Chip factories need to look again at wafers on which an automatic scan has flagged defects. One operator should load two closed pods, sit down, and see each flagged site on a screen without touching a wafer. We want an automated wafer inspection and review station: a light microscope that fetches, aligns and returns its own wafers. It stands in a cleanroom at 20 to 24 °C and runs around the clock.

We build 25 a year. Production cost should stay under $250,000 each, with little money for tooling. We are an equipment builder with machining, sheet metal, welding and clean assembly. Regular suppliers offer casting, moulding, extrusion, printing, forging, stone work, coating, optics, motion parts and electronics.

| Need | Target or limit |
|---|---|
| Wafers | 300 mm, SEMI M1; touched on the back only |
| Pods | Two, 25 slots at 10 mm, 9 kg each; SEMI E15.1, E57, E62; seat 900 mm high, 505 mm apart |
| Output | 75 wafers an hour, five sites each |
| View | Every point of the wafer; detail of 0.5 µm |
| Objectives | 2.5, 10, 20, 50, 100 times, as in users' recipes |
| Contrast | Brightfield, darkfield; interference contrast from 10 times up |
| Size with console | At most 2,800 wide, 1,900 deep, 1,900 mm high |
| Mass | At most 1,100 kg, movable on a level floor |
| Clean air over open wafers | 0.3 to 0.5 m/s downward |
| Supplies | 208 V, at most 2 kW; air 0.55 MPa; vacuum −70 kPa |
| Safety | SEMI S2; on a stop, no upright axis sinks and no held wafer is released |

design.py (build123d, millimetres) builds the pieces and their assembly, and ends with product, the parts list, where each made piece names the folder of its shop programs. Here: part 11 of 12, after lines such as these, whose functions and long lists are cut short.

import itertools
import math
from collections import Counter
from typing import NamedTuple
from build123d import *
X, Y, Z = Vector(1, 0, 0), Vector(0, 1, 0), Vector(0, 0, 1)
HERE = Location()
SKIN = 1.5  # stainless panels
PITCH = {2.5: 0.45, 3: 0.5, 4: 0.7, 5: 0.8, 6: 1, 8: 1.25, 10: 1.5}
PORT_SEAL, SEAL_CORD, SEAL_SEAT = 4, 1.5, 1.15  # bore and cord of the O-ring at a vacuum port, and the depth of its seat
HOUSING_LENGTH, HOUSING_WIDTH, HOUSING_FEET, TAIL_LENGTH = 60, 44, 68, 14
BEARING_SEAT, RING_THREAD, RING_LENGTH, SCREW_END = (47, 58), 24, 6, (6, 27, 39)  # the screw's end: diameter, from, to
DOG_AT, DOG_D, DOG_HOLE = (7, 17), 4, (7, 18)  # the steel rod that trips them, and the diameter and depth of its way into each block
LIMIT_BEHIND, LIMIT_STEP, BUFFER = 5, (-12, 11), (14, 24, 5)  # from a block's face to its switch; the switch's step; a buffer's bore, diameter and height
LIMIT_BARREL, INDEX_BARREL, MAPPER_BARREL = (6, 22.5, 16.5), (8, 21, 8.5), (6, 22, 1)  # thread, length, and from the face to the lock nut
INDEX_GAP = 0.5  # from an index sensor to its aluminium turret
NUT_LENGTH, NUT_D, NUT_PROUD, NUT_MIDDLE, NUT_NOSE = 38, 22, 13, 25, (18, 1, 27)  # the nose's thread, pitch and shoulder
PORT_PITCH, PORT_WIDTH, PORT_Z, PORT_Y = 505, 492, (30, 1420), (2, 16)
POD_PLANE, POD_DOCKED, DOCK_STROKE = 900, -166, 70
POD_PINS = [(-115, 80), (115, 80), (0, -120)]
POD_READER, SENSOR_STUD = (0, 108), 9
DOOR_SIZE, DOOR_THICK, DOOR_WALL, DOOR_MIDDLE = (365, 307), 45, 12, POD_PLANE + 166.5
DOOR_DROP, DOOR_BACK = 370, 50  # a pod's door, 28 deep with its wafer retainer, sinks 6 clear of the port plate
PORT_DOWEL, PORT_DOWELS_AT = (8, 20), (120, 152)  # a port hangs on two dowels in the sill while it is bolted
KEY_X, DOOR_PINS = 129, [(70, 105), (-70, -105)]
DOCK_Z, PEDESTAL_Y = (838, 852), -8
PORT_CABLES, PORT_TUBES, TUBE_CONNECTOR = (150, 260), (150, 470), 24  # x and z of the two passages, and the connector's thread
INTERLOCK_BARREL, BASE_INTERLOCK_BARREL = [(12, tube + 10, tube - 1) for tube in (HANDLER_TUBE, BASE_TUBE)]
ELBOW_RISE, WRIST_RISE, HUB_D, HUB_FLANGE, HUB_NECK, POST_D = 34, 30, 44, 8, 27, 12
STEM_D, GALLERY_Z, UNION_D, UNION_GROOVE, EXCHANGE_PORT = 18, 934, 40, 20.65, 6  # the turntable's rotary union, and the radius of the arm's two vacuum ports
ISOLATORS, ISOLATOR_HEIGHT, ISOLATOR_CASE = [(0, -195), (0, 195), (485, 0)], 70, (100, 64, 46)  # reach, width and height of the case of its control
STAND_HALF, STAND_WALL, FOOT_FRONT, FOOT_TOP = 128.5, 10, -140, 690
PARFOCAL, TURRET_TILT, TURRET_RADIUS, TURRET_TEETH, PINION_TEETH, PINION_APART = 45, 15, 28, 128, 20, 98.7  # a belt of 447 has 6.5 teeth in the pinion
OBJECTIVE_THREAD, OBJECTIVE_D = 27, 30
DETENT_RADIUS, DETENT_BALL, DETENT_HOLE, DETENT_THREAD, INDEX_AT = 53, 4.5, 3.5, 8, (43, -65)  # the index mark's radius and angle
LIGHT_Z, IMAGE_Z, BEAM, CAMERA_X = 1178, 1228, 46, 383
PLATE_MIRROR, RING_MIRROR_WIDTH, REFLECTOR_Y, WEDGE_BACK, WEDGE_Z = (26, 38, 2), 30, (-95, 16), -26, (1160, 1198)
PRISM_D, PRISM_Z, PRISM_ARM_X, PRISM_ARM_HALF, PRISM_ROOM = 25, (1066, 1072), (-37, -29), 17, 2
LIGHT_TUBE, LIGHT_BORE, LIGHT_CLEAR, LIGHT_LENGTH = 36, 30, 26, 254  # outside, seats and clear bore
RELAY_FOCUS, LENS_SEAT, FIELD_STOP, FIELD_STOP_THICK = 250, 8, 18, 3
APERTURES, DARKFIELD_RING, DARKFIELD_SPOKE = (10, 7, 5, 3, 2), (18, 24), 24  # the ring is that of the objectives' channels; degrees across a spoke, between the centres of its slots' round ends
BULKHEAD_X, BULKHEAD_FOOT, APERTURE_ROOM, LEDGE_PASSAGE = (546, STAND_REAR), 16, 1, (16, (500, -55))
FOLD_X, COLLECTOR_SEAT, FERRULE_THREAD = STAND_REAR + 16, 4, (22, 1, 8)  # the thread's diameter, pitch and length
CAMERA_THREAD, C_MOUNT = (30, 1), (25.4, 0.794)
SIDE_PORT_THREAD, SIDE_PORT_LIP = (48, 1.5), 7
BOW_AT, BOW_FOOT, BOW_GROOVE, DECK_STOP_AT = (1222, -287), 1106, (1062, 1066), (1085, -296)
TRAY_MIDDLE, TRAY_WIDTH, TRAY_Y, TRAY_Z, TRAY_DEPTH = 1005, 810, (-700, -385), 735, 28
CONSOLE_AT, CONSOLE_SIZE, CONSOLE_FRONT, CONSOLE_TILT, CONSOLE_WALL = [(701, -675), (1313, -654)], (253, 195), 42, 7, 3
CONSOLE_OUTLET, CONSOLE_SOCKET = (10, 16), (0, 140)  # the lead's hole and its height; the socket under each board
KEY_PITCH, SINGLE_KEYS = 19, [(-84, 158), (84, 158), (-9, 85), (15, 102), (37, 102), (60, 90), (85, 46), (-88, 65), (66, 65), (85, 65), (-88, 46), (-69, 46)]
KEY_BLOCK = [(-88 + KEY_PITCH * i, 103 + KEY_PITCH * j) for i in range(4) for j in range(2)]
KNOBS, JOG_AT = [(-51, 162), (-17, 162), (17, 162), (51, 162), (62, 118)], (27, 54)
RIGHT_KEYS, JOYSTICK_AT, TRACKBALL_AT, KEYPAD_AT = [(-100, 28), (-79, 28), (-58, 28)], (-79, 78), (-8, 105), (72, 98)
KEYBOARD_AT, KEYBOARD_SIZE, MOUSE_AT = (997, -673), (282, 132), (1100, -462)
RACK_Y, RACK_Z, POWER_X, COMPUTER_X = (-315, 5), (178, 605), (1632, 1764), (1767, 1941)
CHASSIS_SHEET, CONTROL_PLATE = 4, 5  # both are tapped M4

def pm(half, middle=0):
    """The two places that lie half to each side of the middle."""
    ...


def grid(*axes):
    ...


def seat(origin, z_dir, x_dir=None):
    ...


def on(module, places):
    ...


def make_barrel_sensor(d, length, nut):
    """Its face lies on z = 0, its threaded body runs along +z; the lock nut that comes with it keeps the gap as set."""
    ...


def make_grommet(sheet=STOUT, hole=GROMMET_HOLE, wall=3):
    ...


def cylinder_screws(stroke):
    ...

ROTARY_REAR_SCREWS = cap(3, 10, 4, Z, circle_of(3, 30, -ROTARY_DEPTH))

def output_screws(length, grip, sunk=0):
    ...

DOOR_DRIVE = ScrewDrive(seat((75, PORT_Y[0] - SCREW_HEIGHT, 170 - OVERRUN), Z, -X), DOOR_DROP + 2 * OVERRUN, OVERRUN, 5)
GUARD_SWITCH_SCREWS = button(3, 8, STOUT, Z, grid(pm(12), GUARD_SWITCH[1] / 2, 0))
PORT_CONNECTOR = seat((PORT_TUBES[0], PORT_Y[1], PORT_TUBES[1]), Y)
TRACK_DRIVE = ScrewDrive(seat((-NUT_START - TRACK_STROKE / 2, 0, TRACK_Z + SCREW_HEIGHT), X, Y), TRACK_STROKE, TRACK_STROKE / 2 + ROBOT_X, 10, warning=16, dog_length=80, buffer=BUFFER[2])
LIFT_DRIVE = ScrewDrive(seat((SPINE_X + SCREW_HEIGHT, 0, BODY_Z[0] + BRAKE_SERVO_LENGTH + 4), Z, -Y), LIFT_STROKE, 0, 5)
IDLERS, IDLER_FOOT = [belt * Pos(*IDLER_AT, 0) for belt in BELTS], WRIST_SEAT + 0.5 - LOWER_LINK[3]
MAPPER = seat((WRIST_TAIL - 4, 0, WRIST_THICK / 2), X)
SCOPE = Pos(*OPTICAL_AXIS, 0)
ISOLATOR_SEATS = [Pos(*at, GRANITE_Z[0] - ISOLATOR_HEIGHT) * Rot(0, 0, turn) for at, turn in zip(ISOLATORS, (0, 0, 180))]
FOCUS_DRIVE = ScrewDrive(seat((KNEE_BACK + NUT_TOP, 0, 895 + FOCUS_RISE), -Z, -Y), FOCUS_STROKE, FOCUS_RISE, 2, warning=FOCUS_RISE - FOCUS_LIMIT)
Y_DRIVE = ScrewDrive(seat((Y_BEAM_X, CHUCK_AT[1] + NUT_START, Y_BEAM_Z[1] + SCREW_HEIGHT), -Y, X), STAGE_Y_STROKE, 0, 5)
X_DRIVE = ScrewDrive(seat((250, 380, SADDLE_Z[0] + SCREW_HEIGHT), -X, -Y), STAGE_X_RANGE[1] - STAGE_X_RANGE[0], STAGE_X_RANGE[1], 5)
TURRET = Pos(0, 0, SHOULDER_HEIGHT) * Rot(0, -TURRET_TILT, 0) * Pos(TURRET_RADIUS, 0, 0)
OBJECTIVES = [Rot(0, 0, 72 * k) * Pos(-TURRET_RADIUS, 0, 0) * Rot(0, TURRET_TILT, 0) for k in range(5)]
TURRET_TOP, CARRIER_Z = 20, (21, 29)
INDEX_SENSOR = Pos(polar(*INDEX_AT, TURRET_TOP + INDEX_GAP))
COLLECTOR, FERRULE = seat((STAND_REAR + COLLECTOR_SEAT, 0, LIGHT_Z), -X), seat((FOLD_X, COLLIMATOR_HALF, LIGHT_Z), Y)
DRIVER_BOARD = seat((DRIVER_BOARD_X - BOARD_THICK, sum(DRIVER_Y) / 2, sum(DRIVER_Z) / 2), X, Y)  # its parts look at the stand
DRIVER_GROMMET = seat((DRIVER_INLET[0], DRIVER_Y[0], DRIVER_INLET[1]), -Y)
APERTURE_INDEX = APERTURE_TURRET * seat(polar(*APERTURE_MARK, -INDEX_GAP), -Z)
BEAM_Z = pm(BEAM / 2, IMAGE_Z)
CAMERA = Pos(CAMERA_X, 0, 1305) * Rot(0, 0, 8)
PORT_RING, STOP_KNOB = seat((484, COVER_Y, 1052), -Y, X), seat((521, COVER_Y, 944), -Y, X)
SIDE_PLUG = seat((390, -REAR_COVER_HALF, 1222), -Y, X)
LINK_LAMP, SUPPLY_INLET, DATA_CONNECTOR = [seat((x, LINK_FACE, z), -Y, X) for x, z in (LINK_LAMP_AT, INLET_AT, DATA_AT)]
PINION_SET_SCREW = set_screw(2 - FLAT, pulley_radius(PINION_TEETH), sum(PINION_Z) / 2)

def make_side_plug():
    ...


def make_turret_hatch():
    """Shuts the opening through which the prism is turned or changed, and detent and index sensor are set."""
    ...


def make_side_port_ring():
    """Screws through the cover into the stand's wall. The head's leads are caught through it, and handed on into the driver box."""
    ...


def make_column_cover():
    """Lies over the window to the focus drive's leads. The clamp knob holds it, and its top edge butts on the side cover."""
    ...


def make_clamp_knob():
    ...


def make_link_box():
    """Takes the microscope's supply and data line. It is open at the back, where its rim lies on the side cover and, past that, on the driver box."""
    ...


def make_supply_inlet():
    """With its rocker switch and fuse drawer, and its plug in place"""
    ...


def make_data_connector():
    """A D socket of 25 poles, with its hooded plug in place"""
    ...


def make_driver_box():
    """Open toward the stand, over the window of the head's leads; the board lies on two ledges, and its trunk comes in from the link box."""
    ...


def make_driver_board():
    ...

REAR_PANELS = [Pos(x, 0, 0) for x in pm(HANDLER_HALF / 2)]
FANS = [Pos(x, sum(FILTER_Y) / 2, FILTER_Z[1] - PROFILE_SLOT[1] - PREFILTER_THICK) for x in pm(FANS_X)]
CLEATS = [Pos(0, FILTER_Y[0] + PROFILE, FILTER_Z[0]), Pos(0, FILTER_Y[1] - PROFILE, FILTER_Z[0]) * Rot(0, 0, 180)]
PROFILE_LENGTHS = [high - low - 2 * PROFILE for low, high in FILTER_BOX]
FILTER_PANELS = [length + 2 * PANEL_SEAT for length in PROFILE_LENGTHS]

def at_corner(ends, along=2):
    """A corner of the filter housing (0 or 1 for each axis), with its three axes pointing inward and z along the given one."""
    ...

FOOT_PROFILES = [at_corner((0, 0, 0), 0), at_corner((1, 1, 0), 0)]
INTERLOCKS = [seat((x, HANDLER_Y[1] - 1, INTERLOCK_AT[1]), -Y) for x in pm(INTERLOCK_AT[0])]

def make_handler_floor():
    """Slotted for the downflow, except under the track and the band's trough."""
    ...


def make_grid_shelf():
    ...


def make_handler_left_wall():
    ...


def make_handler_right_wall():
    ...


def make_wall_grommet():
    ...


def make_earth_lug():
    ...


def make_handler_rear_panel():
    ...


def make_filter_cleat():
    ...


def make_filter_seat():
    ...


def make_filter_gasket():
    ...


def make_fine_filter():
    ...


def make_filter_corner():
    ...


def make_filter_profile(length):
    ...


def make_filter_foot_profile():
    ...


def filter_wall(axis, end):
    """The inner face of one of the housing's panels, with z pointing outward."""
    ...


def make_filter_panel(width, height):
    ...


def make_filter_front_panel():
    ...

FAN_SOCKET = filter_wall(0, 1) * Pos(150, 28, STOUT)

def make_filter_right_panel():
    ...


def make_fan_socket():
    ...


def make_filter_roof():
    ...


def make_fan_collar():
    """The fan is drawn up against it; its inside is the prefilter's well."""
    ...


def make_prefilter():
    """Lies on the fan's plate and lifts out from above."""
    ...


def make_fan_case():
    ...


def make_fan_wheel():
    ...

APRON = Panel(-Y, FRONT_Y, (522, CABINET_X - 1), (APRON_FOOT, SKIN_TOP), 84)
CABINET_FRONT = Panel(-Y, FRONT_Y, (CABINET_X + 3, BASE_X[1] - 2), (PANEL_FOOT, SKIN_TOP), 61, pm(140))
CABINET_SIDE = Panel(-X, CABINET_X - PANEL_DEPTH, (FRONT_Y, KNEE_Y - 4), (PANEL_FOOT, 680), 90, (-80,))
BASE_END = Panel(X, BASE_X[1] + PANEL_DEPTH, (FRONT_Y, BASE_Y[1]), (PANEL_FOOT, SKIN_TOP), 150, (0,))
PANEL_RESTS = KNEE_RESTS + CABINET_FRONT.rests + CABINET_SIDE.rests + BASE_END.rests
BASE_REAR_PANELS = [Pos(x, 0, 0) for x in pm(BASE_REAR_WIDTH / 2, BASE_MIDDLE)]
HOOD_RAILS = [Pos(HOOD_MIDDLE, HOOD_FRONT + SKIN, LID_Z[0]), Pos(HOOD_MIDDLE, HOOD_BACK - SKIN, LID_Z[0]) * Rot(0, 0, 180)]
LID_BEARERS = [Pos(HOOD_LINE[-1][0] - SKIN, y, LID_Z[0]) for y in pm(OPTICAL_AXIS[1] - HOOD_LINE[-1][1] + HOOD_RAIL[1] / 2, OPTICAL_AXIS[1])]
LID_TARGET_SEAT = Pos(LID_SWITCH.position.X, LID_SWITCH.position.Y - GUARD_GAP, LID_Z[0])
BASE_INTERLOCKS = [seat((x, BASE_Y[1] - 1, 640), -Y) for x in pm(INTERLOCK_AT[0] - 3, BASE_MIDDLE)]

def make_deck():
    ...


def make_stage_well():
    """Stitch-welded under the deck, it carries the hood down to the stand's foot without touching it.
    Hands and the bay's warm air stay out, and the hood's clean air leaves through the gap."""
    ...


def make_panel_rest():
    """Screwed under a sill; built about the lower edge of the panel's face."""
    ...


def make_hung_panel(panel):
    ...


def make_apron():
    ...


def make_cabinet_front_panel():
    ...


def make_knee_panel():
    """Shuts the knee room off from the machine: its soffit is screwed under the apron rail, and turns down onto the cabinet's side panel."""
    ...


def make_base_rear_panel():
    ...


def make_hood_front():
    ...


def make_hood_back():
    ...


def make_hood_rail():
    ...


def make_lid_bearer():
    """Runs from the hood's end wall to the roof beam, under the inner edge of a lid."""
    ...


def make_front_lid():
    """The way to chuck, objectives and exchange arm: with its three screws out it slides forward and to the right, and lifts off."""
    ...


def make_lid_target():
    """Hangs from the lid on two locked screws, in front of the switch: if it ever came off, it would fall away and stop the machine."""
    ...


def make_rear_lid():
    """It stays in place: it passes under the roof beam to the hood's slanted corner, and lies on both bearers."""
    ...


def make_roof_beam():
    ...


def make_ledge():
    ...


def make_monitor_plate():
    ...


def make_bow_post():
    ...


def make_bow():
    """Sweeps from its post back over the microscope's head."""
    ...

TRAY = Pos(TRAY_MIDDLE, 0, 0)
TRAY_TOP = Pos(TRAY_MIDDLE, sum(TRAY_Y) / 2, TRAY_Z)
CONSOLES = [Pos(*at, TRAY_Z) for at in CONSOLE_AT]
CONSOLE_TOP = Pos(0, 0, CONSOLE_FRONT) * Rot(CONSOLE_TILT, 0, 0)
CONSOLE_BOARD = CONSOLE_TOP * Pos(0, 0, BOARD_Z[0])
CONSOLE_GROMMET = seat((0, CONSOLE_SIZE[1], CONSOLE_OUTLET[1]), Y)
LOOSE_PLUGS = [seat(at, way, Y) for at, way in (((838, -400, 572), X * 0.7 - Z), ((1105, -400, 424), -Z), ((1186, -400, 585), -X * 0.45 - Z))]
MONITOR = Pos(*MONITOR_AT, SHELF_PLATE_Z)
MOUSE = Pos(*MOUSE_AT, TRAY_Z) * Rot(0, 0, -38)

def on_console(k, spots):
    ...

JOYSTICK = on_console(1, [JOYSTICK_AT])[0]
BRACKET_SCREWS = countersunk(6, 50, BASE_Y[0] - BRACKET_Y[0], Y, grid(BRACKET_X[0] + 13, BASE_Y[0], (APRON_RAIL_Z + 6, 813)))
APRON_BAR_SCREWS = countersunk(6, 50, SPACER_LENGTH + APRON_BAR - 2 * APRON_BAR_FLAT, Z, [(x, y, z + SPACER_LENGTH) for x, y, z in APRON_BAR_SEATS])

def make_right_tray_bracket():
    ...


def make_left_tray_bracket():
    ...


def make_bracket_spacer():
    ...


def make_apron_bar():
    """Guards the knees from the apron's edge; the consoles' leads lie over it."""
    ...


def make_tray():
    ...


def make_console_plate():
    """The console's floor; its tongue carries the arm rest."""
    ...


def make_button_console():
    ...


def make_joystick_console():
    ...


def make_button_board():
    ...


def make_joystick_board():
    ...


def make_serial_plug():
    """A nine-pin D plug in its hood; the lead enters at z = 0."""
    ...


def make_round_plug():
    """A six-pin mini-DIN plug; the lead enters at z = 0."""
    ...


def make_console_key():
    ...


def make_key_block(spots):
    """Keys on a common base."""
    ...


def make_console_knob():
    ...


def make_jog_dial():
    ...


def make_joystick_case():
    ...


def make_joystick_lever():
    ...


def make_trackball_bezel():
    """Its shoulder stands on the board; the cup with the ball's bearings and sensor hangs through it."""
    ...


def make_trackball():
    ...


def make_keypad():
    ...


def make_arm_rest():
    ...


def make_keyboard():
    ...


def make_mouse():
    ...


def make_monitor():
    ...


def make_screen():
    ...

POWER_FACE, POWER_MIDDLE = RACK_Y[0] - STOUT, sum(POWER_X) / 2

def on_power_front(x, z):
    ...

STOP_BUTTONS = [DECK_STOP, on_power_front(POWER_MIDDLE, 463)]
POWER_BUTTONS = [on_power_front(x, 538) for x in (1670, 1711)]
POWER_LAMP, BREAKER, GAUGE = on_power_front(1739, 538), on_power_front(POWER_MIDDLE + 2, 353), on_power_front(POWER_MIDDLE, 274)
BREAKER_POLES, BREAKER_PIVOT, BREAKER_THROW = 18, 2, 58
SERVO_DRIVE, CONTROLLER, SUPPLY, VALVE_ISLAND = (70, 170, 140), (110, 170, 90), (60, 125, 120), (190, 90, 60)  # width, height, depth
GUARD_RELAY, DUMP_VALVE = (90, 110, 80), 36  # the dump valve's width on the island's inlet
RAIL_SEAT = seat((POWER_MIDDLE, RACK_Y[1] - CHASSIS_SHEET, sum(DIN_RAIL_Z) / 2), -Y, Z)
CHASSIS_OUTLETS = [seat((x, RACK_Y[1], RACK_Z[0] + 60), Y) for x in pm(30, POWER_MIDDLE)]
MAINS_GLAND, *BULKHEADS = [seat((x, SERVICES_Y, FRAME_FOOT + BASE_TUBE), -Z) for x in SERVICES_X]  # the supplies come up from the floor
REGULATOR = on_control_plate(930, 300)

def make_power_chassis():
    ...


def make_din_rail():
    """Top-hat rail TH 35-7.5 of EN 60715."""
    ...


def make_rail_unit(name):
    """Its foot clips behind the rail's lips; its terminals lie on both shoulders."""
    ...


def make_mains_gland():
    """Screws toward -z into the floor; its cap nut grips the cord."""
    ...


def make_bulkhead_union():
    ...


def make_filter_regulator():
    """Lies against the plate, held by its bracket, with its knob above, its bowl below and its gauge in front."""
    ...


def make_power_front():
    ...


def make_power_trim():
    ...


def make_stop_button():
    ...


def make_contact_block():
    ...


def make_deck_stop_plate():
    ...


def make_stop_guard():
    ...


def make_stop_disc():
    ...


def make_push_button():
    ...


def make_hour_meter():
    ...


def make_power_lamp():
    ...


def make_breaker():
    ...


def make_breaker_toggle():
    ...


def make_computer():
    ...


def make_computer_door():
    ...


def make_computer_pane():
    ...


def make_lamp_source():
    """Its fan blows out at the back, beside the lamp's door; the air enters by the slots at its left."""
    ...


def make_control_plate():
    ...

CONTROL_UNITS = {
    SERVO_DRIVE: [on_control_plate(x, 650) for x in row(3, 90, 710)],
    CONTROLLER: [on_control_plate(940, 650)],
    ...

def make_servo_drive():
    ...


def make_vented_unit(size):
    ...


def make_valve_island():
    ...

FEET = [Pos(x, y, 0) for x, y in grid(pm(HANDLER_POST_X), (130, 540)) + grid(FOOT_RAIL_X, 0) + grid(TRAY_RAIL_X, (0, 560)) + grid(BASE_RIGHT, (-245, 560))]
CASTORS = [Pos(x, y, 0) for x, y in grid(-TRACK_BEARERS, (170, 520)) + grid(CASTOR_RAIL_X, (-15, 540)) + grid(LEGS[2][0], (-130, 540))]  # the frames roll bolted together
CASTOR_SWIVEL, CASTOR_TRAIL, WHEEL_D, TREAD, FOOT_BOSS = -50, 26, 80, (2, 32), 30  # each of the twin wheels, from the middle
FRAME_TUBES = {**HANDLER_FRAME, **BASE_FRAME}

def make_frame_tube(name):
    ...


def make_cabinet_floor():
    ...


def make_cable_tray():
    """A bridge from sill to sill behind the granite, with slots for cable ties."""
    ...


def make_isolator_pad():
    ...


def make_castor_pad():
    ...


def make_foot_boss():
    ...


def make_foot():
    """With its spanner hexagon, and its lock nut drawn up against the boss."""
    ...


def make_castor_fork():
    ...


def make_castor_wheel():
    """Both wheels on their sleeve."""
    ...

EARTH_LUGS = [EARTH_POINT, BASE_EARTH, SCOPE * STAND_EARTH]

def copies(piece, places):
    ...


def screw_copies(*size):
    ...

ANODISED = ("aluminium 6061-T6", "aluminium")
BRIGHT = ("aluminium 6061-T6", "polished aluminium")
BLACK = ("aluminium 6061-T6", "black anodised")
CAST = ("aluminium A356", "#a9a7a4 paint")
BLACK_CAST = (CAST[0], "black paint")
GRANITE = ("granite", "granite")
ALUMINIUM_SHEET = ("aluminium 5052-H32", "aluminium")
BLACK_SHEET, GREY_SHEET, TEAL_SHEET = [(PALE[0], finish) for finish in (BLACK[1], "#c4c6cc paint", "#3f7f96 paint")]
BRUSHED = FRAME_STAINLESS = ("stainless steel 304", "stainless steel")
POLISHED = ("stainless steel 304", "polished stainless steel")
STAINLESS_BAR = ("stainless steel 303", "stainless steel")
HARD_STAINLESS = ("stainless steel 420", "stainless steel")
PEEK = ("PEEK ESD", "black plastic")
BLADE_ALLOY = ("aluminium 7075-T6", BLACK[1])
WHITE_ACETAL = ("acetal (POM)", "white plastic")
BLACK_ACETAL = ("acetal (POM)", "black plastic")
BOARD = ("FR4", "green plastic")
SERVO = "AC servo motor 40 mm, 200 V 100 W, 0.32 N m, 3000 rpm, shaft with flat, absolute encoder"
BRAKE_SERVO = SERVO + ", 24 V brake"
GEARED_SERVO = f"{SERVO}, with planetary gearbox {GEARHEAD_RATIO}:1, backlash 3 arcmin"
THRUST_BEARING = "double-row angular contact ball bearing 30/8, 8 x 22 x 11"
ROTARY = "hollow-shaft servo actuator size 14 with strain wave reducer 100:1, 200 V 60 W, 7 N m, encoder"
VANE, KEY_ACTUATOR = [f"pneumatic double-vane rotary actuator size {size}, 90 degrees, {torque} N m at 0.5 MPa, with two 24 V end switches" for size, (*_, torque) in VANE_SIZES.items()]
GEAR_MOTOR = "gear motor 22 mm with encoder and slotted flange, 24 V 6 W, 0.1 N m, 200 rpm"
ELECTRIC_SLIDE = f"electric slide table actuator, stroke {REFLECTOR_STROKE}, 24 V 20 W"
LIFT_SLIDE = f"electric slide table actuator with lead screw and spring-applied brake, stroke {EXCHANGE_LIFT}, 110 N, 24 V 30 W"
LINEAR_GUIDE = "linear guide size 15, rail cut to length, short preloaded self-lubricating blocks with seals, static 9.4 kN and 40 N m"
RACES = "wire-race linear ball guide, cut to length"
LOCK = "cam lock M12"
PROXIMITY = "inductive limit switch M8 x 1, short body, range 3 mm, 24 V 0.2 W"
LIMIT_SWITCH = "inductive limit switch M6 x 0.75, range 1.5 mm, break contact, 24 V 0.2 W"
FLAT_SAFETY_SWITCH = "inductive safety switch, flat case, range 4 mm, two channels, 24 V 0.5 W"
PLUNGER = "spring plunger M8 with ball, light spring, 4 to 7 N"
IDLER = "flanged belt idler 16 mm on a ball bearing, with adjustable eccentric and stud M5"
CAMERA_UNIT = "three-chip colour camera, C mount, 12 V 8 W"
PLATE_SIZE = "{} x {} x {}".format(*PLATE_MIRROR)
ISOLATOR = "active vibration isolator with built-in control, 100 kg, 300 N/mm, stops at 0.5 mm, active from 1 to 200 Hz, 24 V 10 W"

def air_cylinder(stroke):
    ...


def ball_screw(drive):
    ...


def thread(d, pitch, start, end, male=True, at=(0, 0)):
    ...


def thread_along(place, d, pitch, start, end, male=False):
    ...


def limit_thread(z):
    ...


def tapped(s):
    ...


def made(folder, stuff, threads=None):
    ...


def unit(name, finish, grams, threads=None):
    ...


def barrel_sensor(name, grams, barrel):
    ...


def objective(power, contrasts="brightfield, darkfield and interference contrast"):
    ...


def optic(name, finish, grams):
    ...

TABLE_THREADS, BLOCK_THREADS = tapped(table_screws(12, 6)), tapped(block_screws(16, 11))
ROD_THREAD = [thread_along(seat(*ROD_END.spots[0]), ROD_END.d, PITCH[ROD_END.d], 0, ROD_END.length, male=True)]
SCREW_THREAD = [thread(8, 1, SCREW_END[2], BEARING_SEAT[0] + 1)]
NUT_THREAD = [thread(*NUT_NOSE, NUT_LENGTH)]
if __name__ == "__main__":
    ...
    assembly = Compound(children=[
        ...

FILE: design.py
        SCOPE * SIDE_PLUG * make_side_plug(),  # Side plug-1
        SCOPE * make_turret_hatch(),  # Turret hatch-1
        SCOPE * PORT_RING * make_side_port_ring(),  # Side port ring-1
        SCOPE * make_column_cover(),  # Column cover-1
        SCOPE * STOP_KNOB * make_clamp_knob(),  # Clamp knob-1
        SCOPE * make_link_box(),  # Link box-1
        SCOPE * SUPPLY_INLET * make_supply_inlet(),  # Supply inlet-1
        SCOPE * DATA_CONNECTOR * make_data_connector(),  # Data connector-1
        SCOPE * make_driver_box(),  # Driver box-1
        SCOPE * DRIVER_BOARD * make_driver_board(),  # Driver board-1
        HERE * make_handler_floor(),  # Handler floor-1
        HERE * make_grid_shelf(),  # Grid shelf-1
        HERE * make_handler_left_wall(),  # Handler left wall-1
        HERE * make_handler_right_wall(),  # Handler right wall-1
        *copies(make_handler_rear_panel(), REAR_PANELS),  # Handler rear panel
        *copies(make_filter_cleat(), CLEATS),  # Filter cleat
        HERE * make_wall_grommet(),  # Wall grommet-1
        *copies(make_barrel_sensor(*INTERLOCK_BARREL), INTERLOCKS),  # Panel interlock
        *copies(make_barrel_sensor(*BASE_INTERLOCK_BARREL), BASE_INTERLOCKS),  # Short panel interlock
        *copies(make_earth_lug(), EARTH_LUGS),  # Earth lug
        HERE * make_filter_seat(),  # Filter seat-1
        HERE * make_filter_gasket(),  # Filter gasket-1
        HERE * make_fine_filter(),  # Fine filter-1
        *copies(make_filter_corner(), [at_corner((i, j, k)) for k, j, i in grid((0, 1), (0, 1), (0, 1))]),  # Filter corner
        *copies(make_filter_profile(PROFILE_LENGTHS[0]), [at_corner((0, 0, 1), 0), at_corner((1, 1, 1), 0)]),  # Filter top profile
        *copies(make_filter_profile(PROFILE_LENGTHS[1]), [at_corner((i, 0, k), 1) for k, i in grid((0, 1), (0, 1))]),  # Filter side profile
        *copies(make_filter_profile(PROFILE_LENGTHS[2]), [at_corner((i, j, 0)) for j, i in grid((0, 1), (0, 1))]),  # Filter upright
        *copies(make_filter_foot_profile(), FOOT_PROFILES),  # Filter foot profile
        filter_wall(1, 1) * make_filter_panel(FILTER_PANELS[0], FILTER_PANELS[2]),  # Filter rear panel-1
        filter_wall(0, 0) * make_filter_panel(FILTER_PANELS[1], FILTER_PANELS[2]),  # Filter left panel-1
        filter_wall(1, 0) * make_filter_front_panel(),  # Filter front panel-1
        filter_wall(0, 1) * make_filter_right_panel(),  # Filter right panel-1
        FAN_SOCKET * make_fan_socket(),  # Fan socket-1
        filter_wall(2, 1) * make_filter_roof(),  # Filter roof-1
        *copies(make_prefilter(), FANS),  # Prefilter
        *copies(make_fan_collar(), FANS),  # Fan collar
        *copies(make_fan_case(), FANS),  # Fan case
        *copies(make_fan_wheel(), FANS),  # Fan wheel
        HERE * make_deck(),  # Deck-1
        CABINET_SIDE.place * make_hung_panel(CABINET_SIDE),  # Cabinet side panel-1
        BASE_END.place * make_hung_panel(BASE_END),  # Base end panel-1
        APRON.place * make_apron(),  # Apron-1
        CABINET_FRONT.place * make_cabinet_front_panel(),  # Cabinet front panel-1
        HERE * make_knee_panel(),  # Knee panel-1
        *copies(make_panel_rest(), PANEL_RESTS),  # Panel rest
        HERE * make_apron_bar(),  # Apron bar-1
        *copies(make_base_rear_panel(), BASE_REAR_PANELS),  # Base rear panel
        HERE * make_hood_front(),  # Hood front-1
        HERE * make_hood_back(),  # Hood back-1
        *copies(make_hood_rail(), HOOD_RAILS),  # Hood rail
        *copies(make_lid_bearer(), LID_BEARERS),  # Lid bearer
        LID_TARGET_SEAT * make_lid_target(),  # Lid target-1
        HERE * make_stage_well(),  # Stage well-1
        HERE * make_front_lid(),  # Front lid-1
        HERE * make_rear_lid(),  # Rear lid-1
        HERE * make_roof_beam(),  # Roof beam-1
        HERE * make_ledge(),  # Ledge-1
        HERE * make_monitor_plate(),  # Monitor plate-1
        Pos(*BOW_AT, 0) * make_bow_post(),  # Bow post-1
        Pos(*BOW_AT, 0) * make_bow(),  # Bow-1
        TRAY * make_right_tray_bracket(),  # Right tray bracket-1
        TRAY * make_left_tray_bracket(),  # Left tray bracket-1
        *copies(make_bracket_spacer(), [seat(p, -way) for p, way in BRACKET_SCREWS.mirrored(X).at(TRAY).spots + APRON_BAR_SCREWS.spots]),  # Bracket spacer
        TRAY_TOP * make_tray(),  # Tray-1
        *copies(make_console_plate(), CONSOLES),  # Console plate
        CONSOLES[0] * make_button_console(),  # Button console-1
        CONSOLES[1] * make_joystick_console(),  # Joystick console-1
        CONSOLES[0] * CONSOLE_BOARD * make_button_board(),  # Button board-1
        CONSOLES[1] * CONSOLE_BOARD * make_joystick_board(),  # Joystick board-1
        *copies(make_console_key(), on_console(0, SINGLE_KEYS)),  # Console key
        CONSOLES[0] * CONSOLE_TOP * make_key_block(KEY_BLOCK),  # Key block-1
        CONSOLES[1] * CONSOLE_TOP * make_key_block(RIGHT_KEYS),  # Speed key-1
        *copies(make_console_knob(), on_console(0, KNOBS)),  # Console knob
        *copies(make_jog_dial(), on_console(0, [JOG_AT])),  # Jog dial
        JOYSTICK * make_joystick_case(),  # Joystick case-1
        JOYSTICK * make_joystick_lever(),  # Joystick lever-1
        *copies(make_trackball_bezel(), on_console(1, [TRACKBALL_AT])),  # Trackball bezel
        *copies(make_trackball(), on_console(1, [TRACKBALL_AT])),  # Trackball
        *copies(make_keypad(), on_console(1, [KEYPAD_AT])),  # Keypad
        *copies(make_arm_rest(), CONSOLES),  # Arm rest
        *copies(make_grommet(CONSOLE_WALL, CONSOLE_OUTLET[0], 2), [*[at * CONSOLE_GROMMET for at in CONSOLES], SCOPE * DRIVER_GROMMET]),  # Console grommet
        LOOSE_PLUGS[0] * make_serial_plug(),  # Service plug-1
        *copies(make_round_plug(), LOOSE_PLUGS[1:]),  # Round plug
        Pos(*KEYBOARD_AT, TRAY_Z) * make_keyboard(),  # Keyboard-1
        MOUSE * make_mouse(),  # Mouse-1
        MONITOR * make_monitor(),  # Monitor-1
        MONITOR * make_screen(),  # Screen-1
        HERE * make_power_chassis(),  # Power chassis-1
        RAIL_SEAT * make_din_rail(),  # Terminal rail-1
        RAIL_SEAT * make_rail_unit("Terminal row"),  # Terminal row-1
        RAIL_SEAT * make_rail_unit("Line filter"),  # Line filter-1
        RAIL_SEAT * make_rail_unit("Contactor"),  # Contactor-1
        RAIL_SEAT * make_rail_unit("Safety relay"),  # Safety relay-1
        RAIL_SEAT * make_rail_unit("Branch fuses"),  # Branch fuses-1
        *copies(make_grommet(CHASSIS_SHEET), CHASSIS_OUTLETS),  # Chassis grommet
        MAINS_GLAND * make_mains_gland(),  # Mains gland-1
        *copies(make_bulkhead_union(), BULKHEADS),  # Bulkhead union
        REGULATOR * make_filter_regulator(),  # Filter regulator-1
        HERE * make_power_front(),  # Power front-1
        *copies(make_power_trim(), [on_power_front(x, sum(RACK_Z) / 2) for x in pm(59, POWER_MIDDLE)]),  # Power trim
        *copies(make_stop_button(), STOP_BUTTONS),  # Stop button
        *copies(make_contact_block(), [*STOP_BUTTONS, *POWER_BUTTONS]),  # Contact block
        STOP_BUTTONS[0] * make_deck_stop_plate(),  # Deck stop plate-1
        STOP_BUTTONS[0] * make_stop_guard(),  # Stop guard-1
        STOP_BUTTONS[1] * make_stop_disc(),  # Stop disc-1
        POWER_BUTTONS[0] * make_push_button(),  # Off button-1
        POWER_BUTTONS[1] * make_push_button(),  # On button-1
        GAUGE * make_hour_meter(),  # Hour meter-1
        *copies(make_power_lamp(), [POWER_LAMP, SCOPE * LINK_LAMP]),  # Power lamp
        BREAKER * make_breaker(),  # Breaker-1
        BREAKER * Pos(0, 0, BREAKER_PIVOT) * Rot(0, -BREAKER_THROW / 2, 0) * make_breaker_toggle(),  # Breaker toggle-1
        HERE * make_computer(),  # Computer-1
        HERE * make_computer_door(),  # Computer door-1
        HERE * make_computer_pane(),  # Computer pane-1
        HERE * make_lamp_source(),  # Lamp source-1
        HERE * make_control_plate(),  # Control plate-1
        *copies(make_servo_drive(), CONTROL_UNITS[SERVO_DRIVE]),  # Servo drive
        *copies(make_vented_unit(CONTROLLER), CONTROL_UNITS[CONTROLLER]),  # Motion controller
        *copies(make_vented_unit(SUPPLY), CONTROL_UNITS[SUPPLY]),  # Power supply
        *copies(make_valve_island(), CONTROL_UNITS[VALVE_ISLAND]),  # Valve island
        *copies(make_vented_unit(GUARD_RELAY), CONTROL_UNITS[GUARD_RELAY]),  # Guard relay
        *copies(make_frame_tube("Handler front sill"), FRAME_TUBES["Handler front sill"].places),  # Handler front sill
        *copies(make_frame_tube("Track bearer"), FRAME_TUBES["Track bearer"].places),  # Track bearer
        *copies(make_frame_tube("Handler rear sill"), FRAME_TUBES["Handler rear sill"].places),  # Handler rear sill
        *copies(make_frame_tube("Front left post"), FRAME_TUBES["Front left post"].places),  # Front left post
        *copies(make_frame_tube("Front right post"), FRAME_TUBES["Front right post"].places),  # Front right post
        *copies(make_frame_tube("Rear left post"), FRAME_TUBES["Rear left post"].places),  # Rear left post
        *copies(make_frame_tube("Rear right post"), FRAME_TUBES["Rear right post"].places),  # Rear right post
        *copies(make_frame_tube("Front middle post"), FRAME_TUBES["Front middle post"].places),  # Front middle post
        *copies(make_frame_tube("Rear middle post"), FRAME_TUBES["Rear middle post"].places),  # Rear middle post
        *copies(make_frame_tube("Handler side sill"), FRAME_TUBES["Handler side sill"].places),  # Handler side sill
        *copies(make_frame_tube("Left middle post"), FRAME_TUBES["Left middle post"].places),  # Left middle post
        *copies(make_frame_tube("Handler side header"), FRAME_TUBES["Handler side header"].places),  # Handler side header
        *copies(make_frame_tube("Handler header"), FRAME_TUBES["Handler header"].places),  # Handler header
        *copies(make_frame_tube("Base rear rail"), FRAME_TUBES["Base rear rail"].places),  # Base rear rail
        *copies(make_frame_tube("Cross sill"), FRAME_TUBES["Cross sill"].places),  # Cross sill
        *copies(make_frame_tube("Base left post"), FRAME_TUBES["Base left post"].places),  # Base left post
        *copies(make_frame_tube("Cabinet rail"), FRAME_TUBES["Cabinet rail"].places),  # Cabinet rail
        *copies(make_frame_tube("Base cross rail"), FRAME_TUBES["Base cross rail"].places),  # Base cross rail
        *copies(make_frame_tube("Base post"), FRAME_TUBES["Base post"].places),  # Base post
        *copies(make_frame_tube("Knee rail"), FRAME_TUBES["Knee rail"].places),  # Knee rail
        *copies(make_frame_tube("Cabinet post"), FRAME_TUBES["Cabinet post"].places),  # Cabinet post
        *copies(make_frame_tube("Cabinet front rail"), FRAME_TUBES["Cabinet front rail"].places),  # Cabinet front rail
        *copies(make_frame_tube("Base middle post"), FRAME_TUBES["Base middle post"].places),  # Base middle post
        *copies(make_frame_tube("Control post"), FRAME_TUBES["Control post"].places),  # Control post
        *copies(make_frame_tube("Isolator leg"), FRAME_TUBES["Isolator leg"].places),  # Isolator leg
        *copies(make_frame_tube("Cabinet side rail"), FRAME_TUBES["Cabinet side rail"].places),  # Cabinet side rail
        *copies(make_frame_tube("Apron bearer"), FRAME_TUBES["Apron bearer"].places),  # Apron bearer
        *copies(make_frame_tube("Apron rail"), FRAME_TUBES["Apron rail"].places),  # Apron rail
        *copies(make_frame_tube("Apron header"), FRAME_TUBES["Apron header"].places),  # Apron header
        HERE * make_cabinet_floor(),  # Cabinet floor-1
        HERE * make_cable_tray(),  # Cable tray-1
        *copies(make_isolator_pad(), on(SCOPE, ISOLATOR_SEATS)),  # Isolator pad
        *copies(make_castor_pad(), CASTORS),  # Castor pad
        *copies(make_foot_boss(), FEET),  # Foot boss
        *copies(make_foot(), FEET),  # Foot
        *copies(make_castor_fork(), CASTORS),  # Castor fork
        *copies(make_castor_wheel(), [at * Rot(0, 0, CASTOR_SWIVEL) * seat((CASTOR_TRAIL, 0, WHEEL_D / 2 + 2), Y) for at in CASTORS]),  # Castor wheel
        *screw_copies("ISO10642", 4, 12),  # Countersunk screw M4x12
        *screw_copies("ISO10642", 6, 50),  # Countersunk screw M6x50
        *screw_copies("ISO4026", 2.5, 6),  # Set screw M2.5x6
        *screw_copies("ISO4026", 3, 4),  # Set screw M3x4

        *screw_copies("ISO4026", 3, 12),  # Set screw M3x12
        *screw_copies("ISO4026", 6, 12),  # Set screw M6x12
        *screw_copies("ISO4762", 3, 10),  # Cap screw M3x10
        *screw_copies("ISO4762", 3, 16),  # Cap screw M3x16
        *screw_copies("ISO4762", 4, 12),  # Cap screw M4x12
        *screw_copies("ISO4762", 4, 16),  # Cap screw M4x16
        *screw_copies("ISO4762", 4, 20),  # Cap screw M4x20
        *screw_copies("ISO4762", 4, 40),  # Cap screw M4x40
        *screw_copies("ISO4762", 5, 16),  # Cap screw M5x16
        *screw_copies("ISO4762", 6, 16),  # Cap screw M6x16
        *screw_copies("ISO4762", 6, 20),  # Cap screw M6x20
        *screw_copies("ISO4762", 8, 16),  # Cap screw M8x16
        *screw_copies("ISO4762", 10, 70),  # Cap screw M10x70
        *screw_copies("ISO7380", 3, 8),  # Button screw M3x8
        *screw_copies("ISO7380", 4, 6),  # Button screw M4x6
        *screw_copies("ISO7380", 4, 8),  # Button screw M4x8
        *screw_copies("ISO7380", 4, 12),  # Button screw M4x12
        *screw_copies("ISO7380", 4, 30),  # Button screw M4x30
        *screw_copies("ISO7380", 6, 10),  # Button screw M6x10
        *screw_copies("TAPPING", 3, 8),  # Tapping pan screw 3x8
        *screw_copies("WOOD", 4, 20),  # Tapping countersunk screw 4x20
        *screw_copies("shoulder", 5, 25),  # Shoulder screw M5x25
    ])

    product = {
        "name": "Automated wafer inspection and review station",
        "yearly": 25,
        "pieces": {
            "Drive housing": made("drive_housing", ANODISED, [thread(RING_THREAD, 1, BEARING_SEAT[0] - RING_LENGTH - 1, BEARING_SEAT[0] + 1.5, False), limit_thread(HOUSING_LENGTH - LIMIT_BEHIND)]),
            "Tail block": made("tail_block", ANODISED, [limit_thread(LIMIT_BEHIND)]),
            "Nut block": made("nut_block", ANODISED, [thread(*NUT_NOSE, NUT_LENGTH, False)]),
            "Bearing ring": made("bearing_ring", STAINLESS_BAR, [thread(RING_THREAD, 1, 0, RING_LENGTH)]),
            "Screw lock nut": unit("self-locking precision shaft nut M8 x 1", "blackened steel", 5, [thread(8, 1, 0, 6, False)]),
            "Limit sensor": barrel_sensor(LIMIT_SWITCH, 6, LIMIT_BARREL),
            "Limit dog": {"bought": f"ROD M{DOG_D}x{DOOR_DRIVE.dog_length}", "finish": "zinc steel"},
            "Track dog": {"bought": f"ROD M{DOG_D}x{TRACK_DRIVE.dog_length}", "finish": "zinc steel"},
            "Track buffer": {**unit("self-adhesive polyurethane buffer ring 14 x 24 x 5", "black rubber", 2), "material": "rubber PU"},
            "Coupling": unit("clamp bellows coupling 8 x 6, 19 x 24", "aluminium", 14),
            "Guide block": unit(LINEAR_GUIDE, "steel", 90, BLOCK_THREADS),
            "Thrust bearing inner": unit(THRUST_BEARING, "steel", 6),
            "Thrust bearing outer": unit(THRUST_BEARING, "steel", 15),
            "Ball bearing inner": {"bought": "BEARING 688"},
            "Ball bearing outer": {"bought": "BEARING 688"},
            "Brake servo case": unit(BRAKE_SERVO, "black paint", 680),
            "Brake servo shaft": unit(BRAKE_SERVO, "steel", 18),
            "Servo case": unit(SERVO, "black paint", 480),
            "Servo shaft": unit(SERVO, "steel", 18),
            "Geared servo case": unit(GEARED_SERVO, "black paint", 750),
            "Geared servo shaft": unit(GEARED_SERVO, "steel", 18),
            "Rotary actuator case": unit(ROTARY, "black paint", 1000, tapped(ROTARY_REAR_SCREWS)),
            "Rotary actuator output": unit(ROTARY, "steel", 250, tapped(output_screws(16, 8))),
            "Vane actuator case": unit(VANE, "aluminium", 40),
            "Vane actuator shaft": unit(VANE, "steel", 2),
        "Key actuator case": unit(KEY_ACTUATOR, "aluminium", 130),
        "Key actuator shaft": unit(KEY_ACTUATOR, "steel", 5),
            "Port plate": made("port_plate", ANODISED, [thread_along(PORT_CONNECTOR, TUBE_CONNECTOR, 1.5, 0, PORT_Y[0] - PORT_Y[1])]),
            "Port face": made("port_face", POLISHED),
            "Port bezel": made("port_bezel", ANODISED),
            "Red port lamp": unit("self-adhesive LED indicator 14 x 14, red, 24 V 0.3 W, with two-core lead", "#8c1f28 plastic", 3),
            "Green port lamp": unit("self-adhesive LED indicator 14 x 14, green, 24 V 0.3 W, with two-core lead", "#1f9c82 plastic", 3),
            "Port display": unit("self-adhesive status display 54 x 34, 24 V 1 W", "#8fa0a8 plastic", 15),
            "Port board": made("port_board", BOARD),
            "Protrusion sensor": unit("laser reflex sensor 30 x 20 x 10 for protruding wafers, 24 V 0.5 W", "black plastic", 12),
            "Tube connector": unit("bulkhead multi-connector M24 x 1.5 for nine 4 mm tubes", "black plastic", 30, [thread(TUBE_CONNECTOR, 1.5, 0, -20)]),
            "Shelf cheek": made("shelf_cheek", BRIGHT),
            "Shelf floor": made("shelf_floor", BRIGHT),
            "Shelf top": made("shelf_top", POLISHED),
            "Nose plate": made("nose_plate", BLACK),
            "Nose cover": made("nose_cover", POLISHED),
            "Pod guide": made("pod_guide", WHITE_ACETAL),
            "Right lower cheek": made("right_lower_cheek", POLISHED),
            "Left lower cheek": made("left_lower_cheek", POLISHED),
            "Cover pin": unit("self-clinching pin 6 x 12 of hardened 400-series stainless, for stainless sheet, with head and knurled neck", "stainless steel", 3),
            "Port floor": made("port_floor", POLISHED),
            "Lower cover": made("lower_cover", POLISHED),
            "Cover lock": unit(LOCK, "chrome", 8, [thread(12, 1, -SKIN, -14)]),
            "Cover lock nut": unit(LOCK, "chrome", 6, [thread(12, 1, -SKIN, -6, False)]),
            "Cover lock cam": unit(LOCK, "chrome", 18),
            "Guard switch": unit(FLAT_SAFETY_SWITCH, "yellow plastic", 30, tapped(GUARD_SWITCH_SCREWS)),
            "Port dowel": {"bought": f"ISO2338 {PORT_DOWEL[0]}x{PORT_DOWEL[1]}", "finish": "stainless steel"},
            "Dock rail": unit(LINEAR_GUIDE, "steel", 160),
            "Dock cylinder": unit(air_cylinder(DOCK_STROKE), "aluminium", 150, tapped(cylinder_screws(DOCK_STROKE))),
            "Dock cylinder rod": unit(air_cylinder(DOCK_STROKE), "steel", 55, ROD_THREAD),
            "Dock pedestal": made("dock_pedestal", ANODISED),
            "Dock plate": made("dock_plate", BLACK, [thread(8, 1.25, DOCK_Z[1], DOCK_Z[0], False, at) for at in POD_PINS]),
            "Pod pin": made("pod_pin", HARD_STAINLESS, [thread(8, 1.25, DOCK_Z[1] - POD_PLANE, DOCK_Z[1] - POD_PLANE - 12)]),
            "Seating sensor": unit("plunger switch M8, 24 V, with lead", "stainless steel", 30, [thread(8, PITCH[8], 0, -SENSOR_STUD)]),
            "Pod sensor": unit("optical pod presence sensor 48 mm, stud M8, 24 V", "chrome", 70, [thread(8, PITCH[8], 0, -SENSOR_STUD)]),
            "Hook box": made("hook_box", BRIGHT),
            "Pod hook": made("pod_hook", STAINLESS_BAR),
            "Door rail": unit(LINEAR_GUIDE, "steel", 650),
            "Door ball screw": unit(ball_screw(DOOR_DRIVE), "steel", 380, SCREW_THREAD),
            "Door carriage": made("door_carriage", ANODISED),
            "Door spacer": made("door_spacer", ANODISED),
            "Closing rail": unit(LINEAR_GUIDE, "steel", 135),
            "Door cylinder": unit(air_cylinder(DOOR_BACK), "aluminium", 120, tapped(cylinder_screws(DOOR_BACK))),
            "Door cylinder rod": unit(air_cylinder(DOOR_BACK), "steel", 48, ROD_THREAD),
            "Door foot": made("door_foot", ANODISED),
            "Door arm": made("door_arm", ANODISED),
            "Port door": made("port_door", ANODISED, [{"male": False, "d": 5, "pitch": 0.8, "from": [x, 4, z], "to": [x, DOOR_WALL, z]} for x, z in DOOR_PINS]),
            "Door cover": made("door_cover", BRUSHED),
            "Latch key": made("latch_key", HARD_STAINLESS),
            "Door pin": made("door_pin", STAINLESS_BAR, [thread(5, 0.8, -4, -11.8)]),
            "Suction cup": {**unit("flat suction cup 26 mm", "#3a6ea8 plastic", 1), "material": "silicone"},
            "Track bed": made("track_bed", ANODISED),
            "Track rail": unit(LINEAR_GUIDE, "steel", 950),
            "Track ball screw": unit(ball_screw(TRACK_DRIVE), "steel", 510, SCREW_THREAD),
            "Track ball nut": unit(ball_screw(TRACK_DRIVE), "steel", 75, NUT_THREAD),
            "Track carriage": made("track_carriage", ANODISED),
            "Cable arm": made("cable_arm", BRUSHED),
            "Cable clamp": made("cable_clamp", BLACK_ACETAL),
            "Band trough": made("band_trough", BRUSHED),
            "Band guide": made("band_guide", BRUSHED),
            "Band holder": made("band_holder", BRUSHED),
            "Grommet": {**unit("open rubber grommet for a 25 mm hole in 1.5 to 2 mm sheet", "black rubber", 3), "material": "rubber EPDM"},
            "Robot base": made("robot_base", ANODISED),
            "Robot spine": made("robot_spine", ANODISED),
            "Robot top": made("robot_top", ANODISED),
            "Robot shell": made("robot_shell", BRUSHED),
            "Lift rail": unit(LINEAR_GUIDE, "steel", 580),
            "Lift ball screw": unit(ball_screw(LIFT_DRIVE), "steel", 310, SCREW_THREAD),
            "Ball nut": unit(ball_screw(LIFT_DRIVE), "steel", 75, NUT_THREAD),
            "Lift carriage": made("lift_carriage", ANODISED),
            "Robot column": made("robot_column", ANODISED),
            "Shoulder post": made("shoulder_post", STAINLESS_BAR),
            "Shoulder pulley": made("shoulder_pulley", ANODISED),
            "Upper arm": made("upper_arm", BLACK),
            "Forearm": made("forearm", BRIGHT),
            "Upper arm cover": made("upper_arm_cover", ALUMINIUM_SHEET),
            "Forearm cover": made("forearm_cover", ALUMINIUM_SHEET),
            "Elbow post": made("elbow_post", STAINLESS_BAR),
            "Wrist post": made("wrist_post", STAINLESS_BAR, [thread(POST_D, 1, WRIST_RISE + 5, WRIST_RISE - 1)]),
            "Link bush": made("link_bush", WHITE_ACETAL),
            "Bonding lug": unit("serrated crimp ring terminal M4 for an earth wire", "brass", 1),
            "Wrist lock nut": unit("self-locking precision shaft nut M12 x 1", "blackened steel", 4, [thread(POST_D, 1, 0, 4, False)]),
            "Elbow hub": made("elbow_hub", ANODISED),
            "Wrist hub": made("wrist_hub", ANODISED),
            "Elbow pulley": made("elbow_pulley", ANODISED),
            "Arm bearing inner": {"bought": "BEARING 6801"},
            "Arm bearing outer": {"bought": "BEARING 6801"},
            "Arm belt": {**unit("toothed belt 486-3M-6", "black rubber", 8), "material": "rubber"},
            "Idler stud": unit(IDLER, "steel", 8, [thread(5, 0.8, -IDLER_FOOT, -IDLER_FOOT - 5)]),
            "Idler roller": unit(IDLER, "aluminium", 5),
            "Wrist block": made("wrist_block", BRIGHT, [thread_along(MAPPER, 6, 0.75, 0, 19)]),
            "Fork strip": made("fork_strip", BRUSHED),
            "Mapping sensor": barrel_sensor("laser reflex sensor M6 x 0.75 for mapping wafer slots, 24 V 0.4 W", 5, MAPPER_BARREL),
            "Hose nipple": unit("barbed hose nipple M3 with sealing washer", "stainless steel", 0.5, [thread(3, 0.5, 0, -3)]),
            "Fork nipple": unit("barbed nipple M3 for 2 x 1.2 mm tube", "stainless steel", 0.4, [thread(3, 0.5, 0, -3)]),
            "Line funnel": made("line_funnel", WHITE_ACETAL),
            "Wrist bush": made("wrist_bush", WHITE_ACETAL),
            "Port seal": {"bought": f"ORING {PORT_SEAL}x{SEAL_CORD}", "material": "rubber FKM"},
            "Fork": made("fork", BLADE_ALLOY),
            "Wrist cap": made("wrist_cap", BLACK),
            "Wafer pad": made("wafer_pad", PEEK),
            "Wafer cup": {**unit("low dissipative suction cup 12 mm for wafers, bonded", "black rubber", 0.2), "material": "rubber FKM"},
            "Transfer bed": made("transfer_bed", ANODISED),
            "Prealigner housing": made("prealigner_housing", ANODISED),
            "Turntable": made("turntable", PEEK),
            "Union seal": {"bought": f"ORING {STEM_D}x{SEAL_CORD}", "material": "rubber FKM"},
            "Sensor post": made("sensor_post", BLACK),
            "Edge line sensor": unit("line sensor 28 mm for wafer edges, 24 V 2 W", "black plastic", 60),
            "Edge light": unit("collimated line light 28 mm, 24 V 1 W", "black plastic", 60),
            "Exchange hanger": made("exchange_hanger", ANODISED),
            "Exchange slide body": unit(LIFT_SLIDE, "aluminium", 620),
            "Exchange slide table": unit(LIFT_SLIDE, "aluminium", 120, TABLE_THREADS),
            "Exchange bracket": made("exchange_bracket", ANODISED),
            "Exchange hub": made("exchange_hub", ANODISED),
            "Exchange arm": made("exchange_arm", BLADE_ALLOY),
            "Exchange strip": made("exchange_strip", BRUSHED),
            "Isolator": unit(ISOLATOR, "black paint", 2200, [thread(10, 1.5, ISOLATOR_HEIGHT, ISOLATOR_HEIGHT - 20, False)]),
            "Granite plate": made("granite_plate", GRANITE),
            "Granite insert": made("granite_insert", STAINLESS_BAR),
            "Stand": made("stand", CAST, [thread_along(PORT_RING, *SIDE_PORT_THREAD, -SKIN, -SKIN - STAND_WALL)]),
            "Focus rail": unit(LINEAR_GUIDE, "steel", 250),
            "Focus ball screw": unit(ball_screw(FOCUS_DRIVE), "steel", 70, SCREW_THREAD),
            "Focus ball nut": unit(ball_screw(FOCUS_DRIVE), "steel", 75, NUT_THREAD),
            "Knee": made("knee", BLACK_CAST),
            "Knee cover": made("knee_cover", BLACK_SHEET),
            "Stage base": made("stage_base", BLACK),
            "Y fixed race": unit(RACES, "steel", 35),
            "X fixed race": unit(RACES, "steel", 40),
            "Moving race": unit(RACES, "steel", 45),
            "Y strip": made("y_strip", BLACK),
            "Y drive beam": made("y_drive_beam", BLACK),
            "Y ball screw": unit(ball_screw(Y_DRIVE), "blackened steel", 335, SCREW_THREAD),
            "Saddle": made("saddle", BLACK),
            "X drive shelf": made("x_drive_shelf", BLACK),
            "X ball screw": unit(ball_screw(X_DRIVE), "blackened steel", 345, SCREW_THREAD),
            "Stage table": made("stage_table", BLACK),
            "X strip": made("x_strip", BLACK),
            "X driver": made("x_driver", BLACK),
            "Tube post": made("tube_post", BLACK),
            "Scale tape": unit("self-adhesive steel scale tape, 20 um pitch, 350 long", "brass", 6),
            "Read head": unit("optical encoder read head, 0.1 um, 5 V 0.5 W", "black plastic", 12),
            "Chuck": made("chuck", BLACK),
            "Chuck pad": made("chuck_pad", PEEK),
            "Chuck strip": made("chuck_strip", BRUSHED),
            "Turret carrier": made("turret_carrier", BLACK, [thread_along(TURRET * INDEX_SENSOR, 8, 1, CARRIER_Z[0] - INDEX_SENSOR.position.Z, INDEX_BARREL[2])]),
            "Turret": made("turret", BLACK, [thread_along(at, OBJECTIVE_THREAD, 0.75, 0, 5.5) for at in OBJECTIVES]),
            "Turret spindle": made("turret_spindle", STAINLESS_BAR),
            "Turret spacer": made("turret_spacer", STAINLESS_BAR),
            "Belt case": made("belt_case", BLACK),
            "Detent body": unit(PLUNGER, "stainless steel", 4, [thread(DETENT_THREAD, PITCH[DETENT_THREAD], 0, 15)]),
            "Detent ball": unit(PLUNGER, "stainless steel", 0.2),
            "Index sensor": barrel_sensor(PROXIMITY, 10, INDEX_BARREL),
            "Turret motor case": unit(GEAR_MOTOR, "black paint", 130),
            "Turret motor shaft": unit(GEAR_MOTOR, "steel", 3),
            "Turret pinion": unit(f"timing pulley HTD 3M, {PINION_TEETH} teeth, two flanges, bore 4, tapped M3", "aluminium", 7, tapped(PINION_SET_SCREW)),
            "Turret belt": {**unit("toothed belt 447-3M-6", "black rubber", 7), "material": "rubber"},
            "Objective 10x": objective("10x / 0.25"),
            "Objective 20x": objective("20x / 0.40"),
            "Objective 50x": objective("50x / 0.55"),
            "Objective 100x": objective("100x / 0.75"),
            "Survey objective": objective("2.5x / 0.075", "brightfield and darkfield"),
            "Reflector slide body": unit(ELECTRIC_SLIDE, "aluminium", 450),
            "Reflector slide table": unit(ELECTRIC_SLIDE, "aluminium", 200, TABLE_THREADS),
            "Reflector carrier": made("reflector_carrier", BLACK),
            "Half mirror": optic(f"plate beam splitter {PLATE_SIZE}, half reflecting", "clear", 5),
            "Ring mirror": optic(f"front-surface darkfield mirror {RING_MIRROR_WIDTH} x {PLATE_MIRROR[1]} x {PLATE_MIRROR[2]} with a {DARKFIELD_RING[0]} mm hole at 45 degrees", "chrome", 4),
            "Polarising mirror": optic(f"wire-grid polarising beam splitter {PLATE_SIZE}, grid at 45 degrees to its edges", "clear", 5),
            "Prism arm": made("prism_arm", BLACK),
            "Nomarski prism": optic(f"Nomarski prism for reflected light, in a cell {PRISM_D} x {PRISM_Z[1] - PRISM_Z[0]}", "clear", 5),
            "Optics support": made("optics_support", BLACK),
            "Rear bulkhead": made("rear_bulkhead", BLACK, [thread_along(APERTURE_INDEX, 8, 1, APERTURE_ROOM - INDEX_GAP, INDEX_BARREL[2])]),
            "Illuminator tube": made("illuminator_tube", BLACK),
            "Relay lens": optic(f"achromatic lens {LIGHT_BORE} mm, focal length {RELAY_FOCUS}", "clear", 10),
            "Field stop": made("field_stop", BLACK),
            "Aperture turret": made("aperture_turret", BLACK),
            "Mirror holder": made("mirror_holder", BLACK),
            "Mirror": optic("elliptical front-surface mirror, minor axis 22.4", "chrome", 4),
            "Tube lens": optic("achromatic lens 25 mm, focal length 50", "clear", 7),
            "Fibre collimator": made("fibre_collimator", BLACK, [thread_along(FERRULE, *FERRULE_THREAD[:2], 0, -FERRULE_THREAD[2] - 2)]),
            "Collector lens": optic(f"aspheric condenser lens {LIGHT_BORE} mm, focal length 40", "clear", 13),
            "Light guide end": unit("screw ferrule M22 x 1 with mixing rod, of a glass fibre light guide 8 x 1200", "stainless steel", 85, [thread(*FERRULE_THREAD[:2], 0, -FERRULE_THREAD[2])]),
            "Beam tube": made("beam_tube", BLACK, [thread(*CAMERA_THREAD, BEAM_Z[1], IMAGE_Z + 14, False, (CAMERA_X, 0))]),
            "Camera tube": made("camera_tube", BRIGHT, [thread(*CAMERA_THREAD, BEAM_Z[1], BEAM_Z[1] - 7), thread(*C_MOUNT, CAMERA.position.Z, CAMERA.position.Z + 4)]),
            "Camera": unit(CAMERA_UNIT, "#d9dad2 paint", 750, [thread(*C_MOUNT, 0, 5, False)]),
            "Near side cover": made("near_side_cover", BRUSHED),
            "Far side cover": made("far_side_cover", BRUSHED),
            "Edge trim": {**unit("self-adhesive edge protector for 1.5 mm sheet", "white plastic", 10), "material": "PVC"},
            "Head cap": made("head_cap", BRUSHED),
            "Spare port plate": made("spare_port_plate", POLISHED),
            "Spare port plug": made("spare_port_plug", BLACK_ACETAL),
            "Rear cover": made("rear_cover", BRUSHED),
            "Side plug": {**unit("snap-in blanking plug 25 mm", "black plastic", 3), "material": "PA6"},
            "Turret hatch": made("turret_hatch", ANODISED),
            "Side port ring": made("side_port_ring", BRIGHT, [thread(*SIDE_PORT_THREAD, -3, -SKIN - STAND_WALL)]),
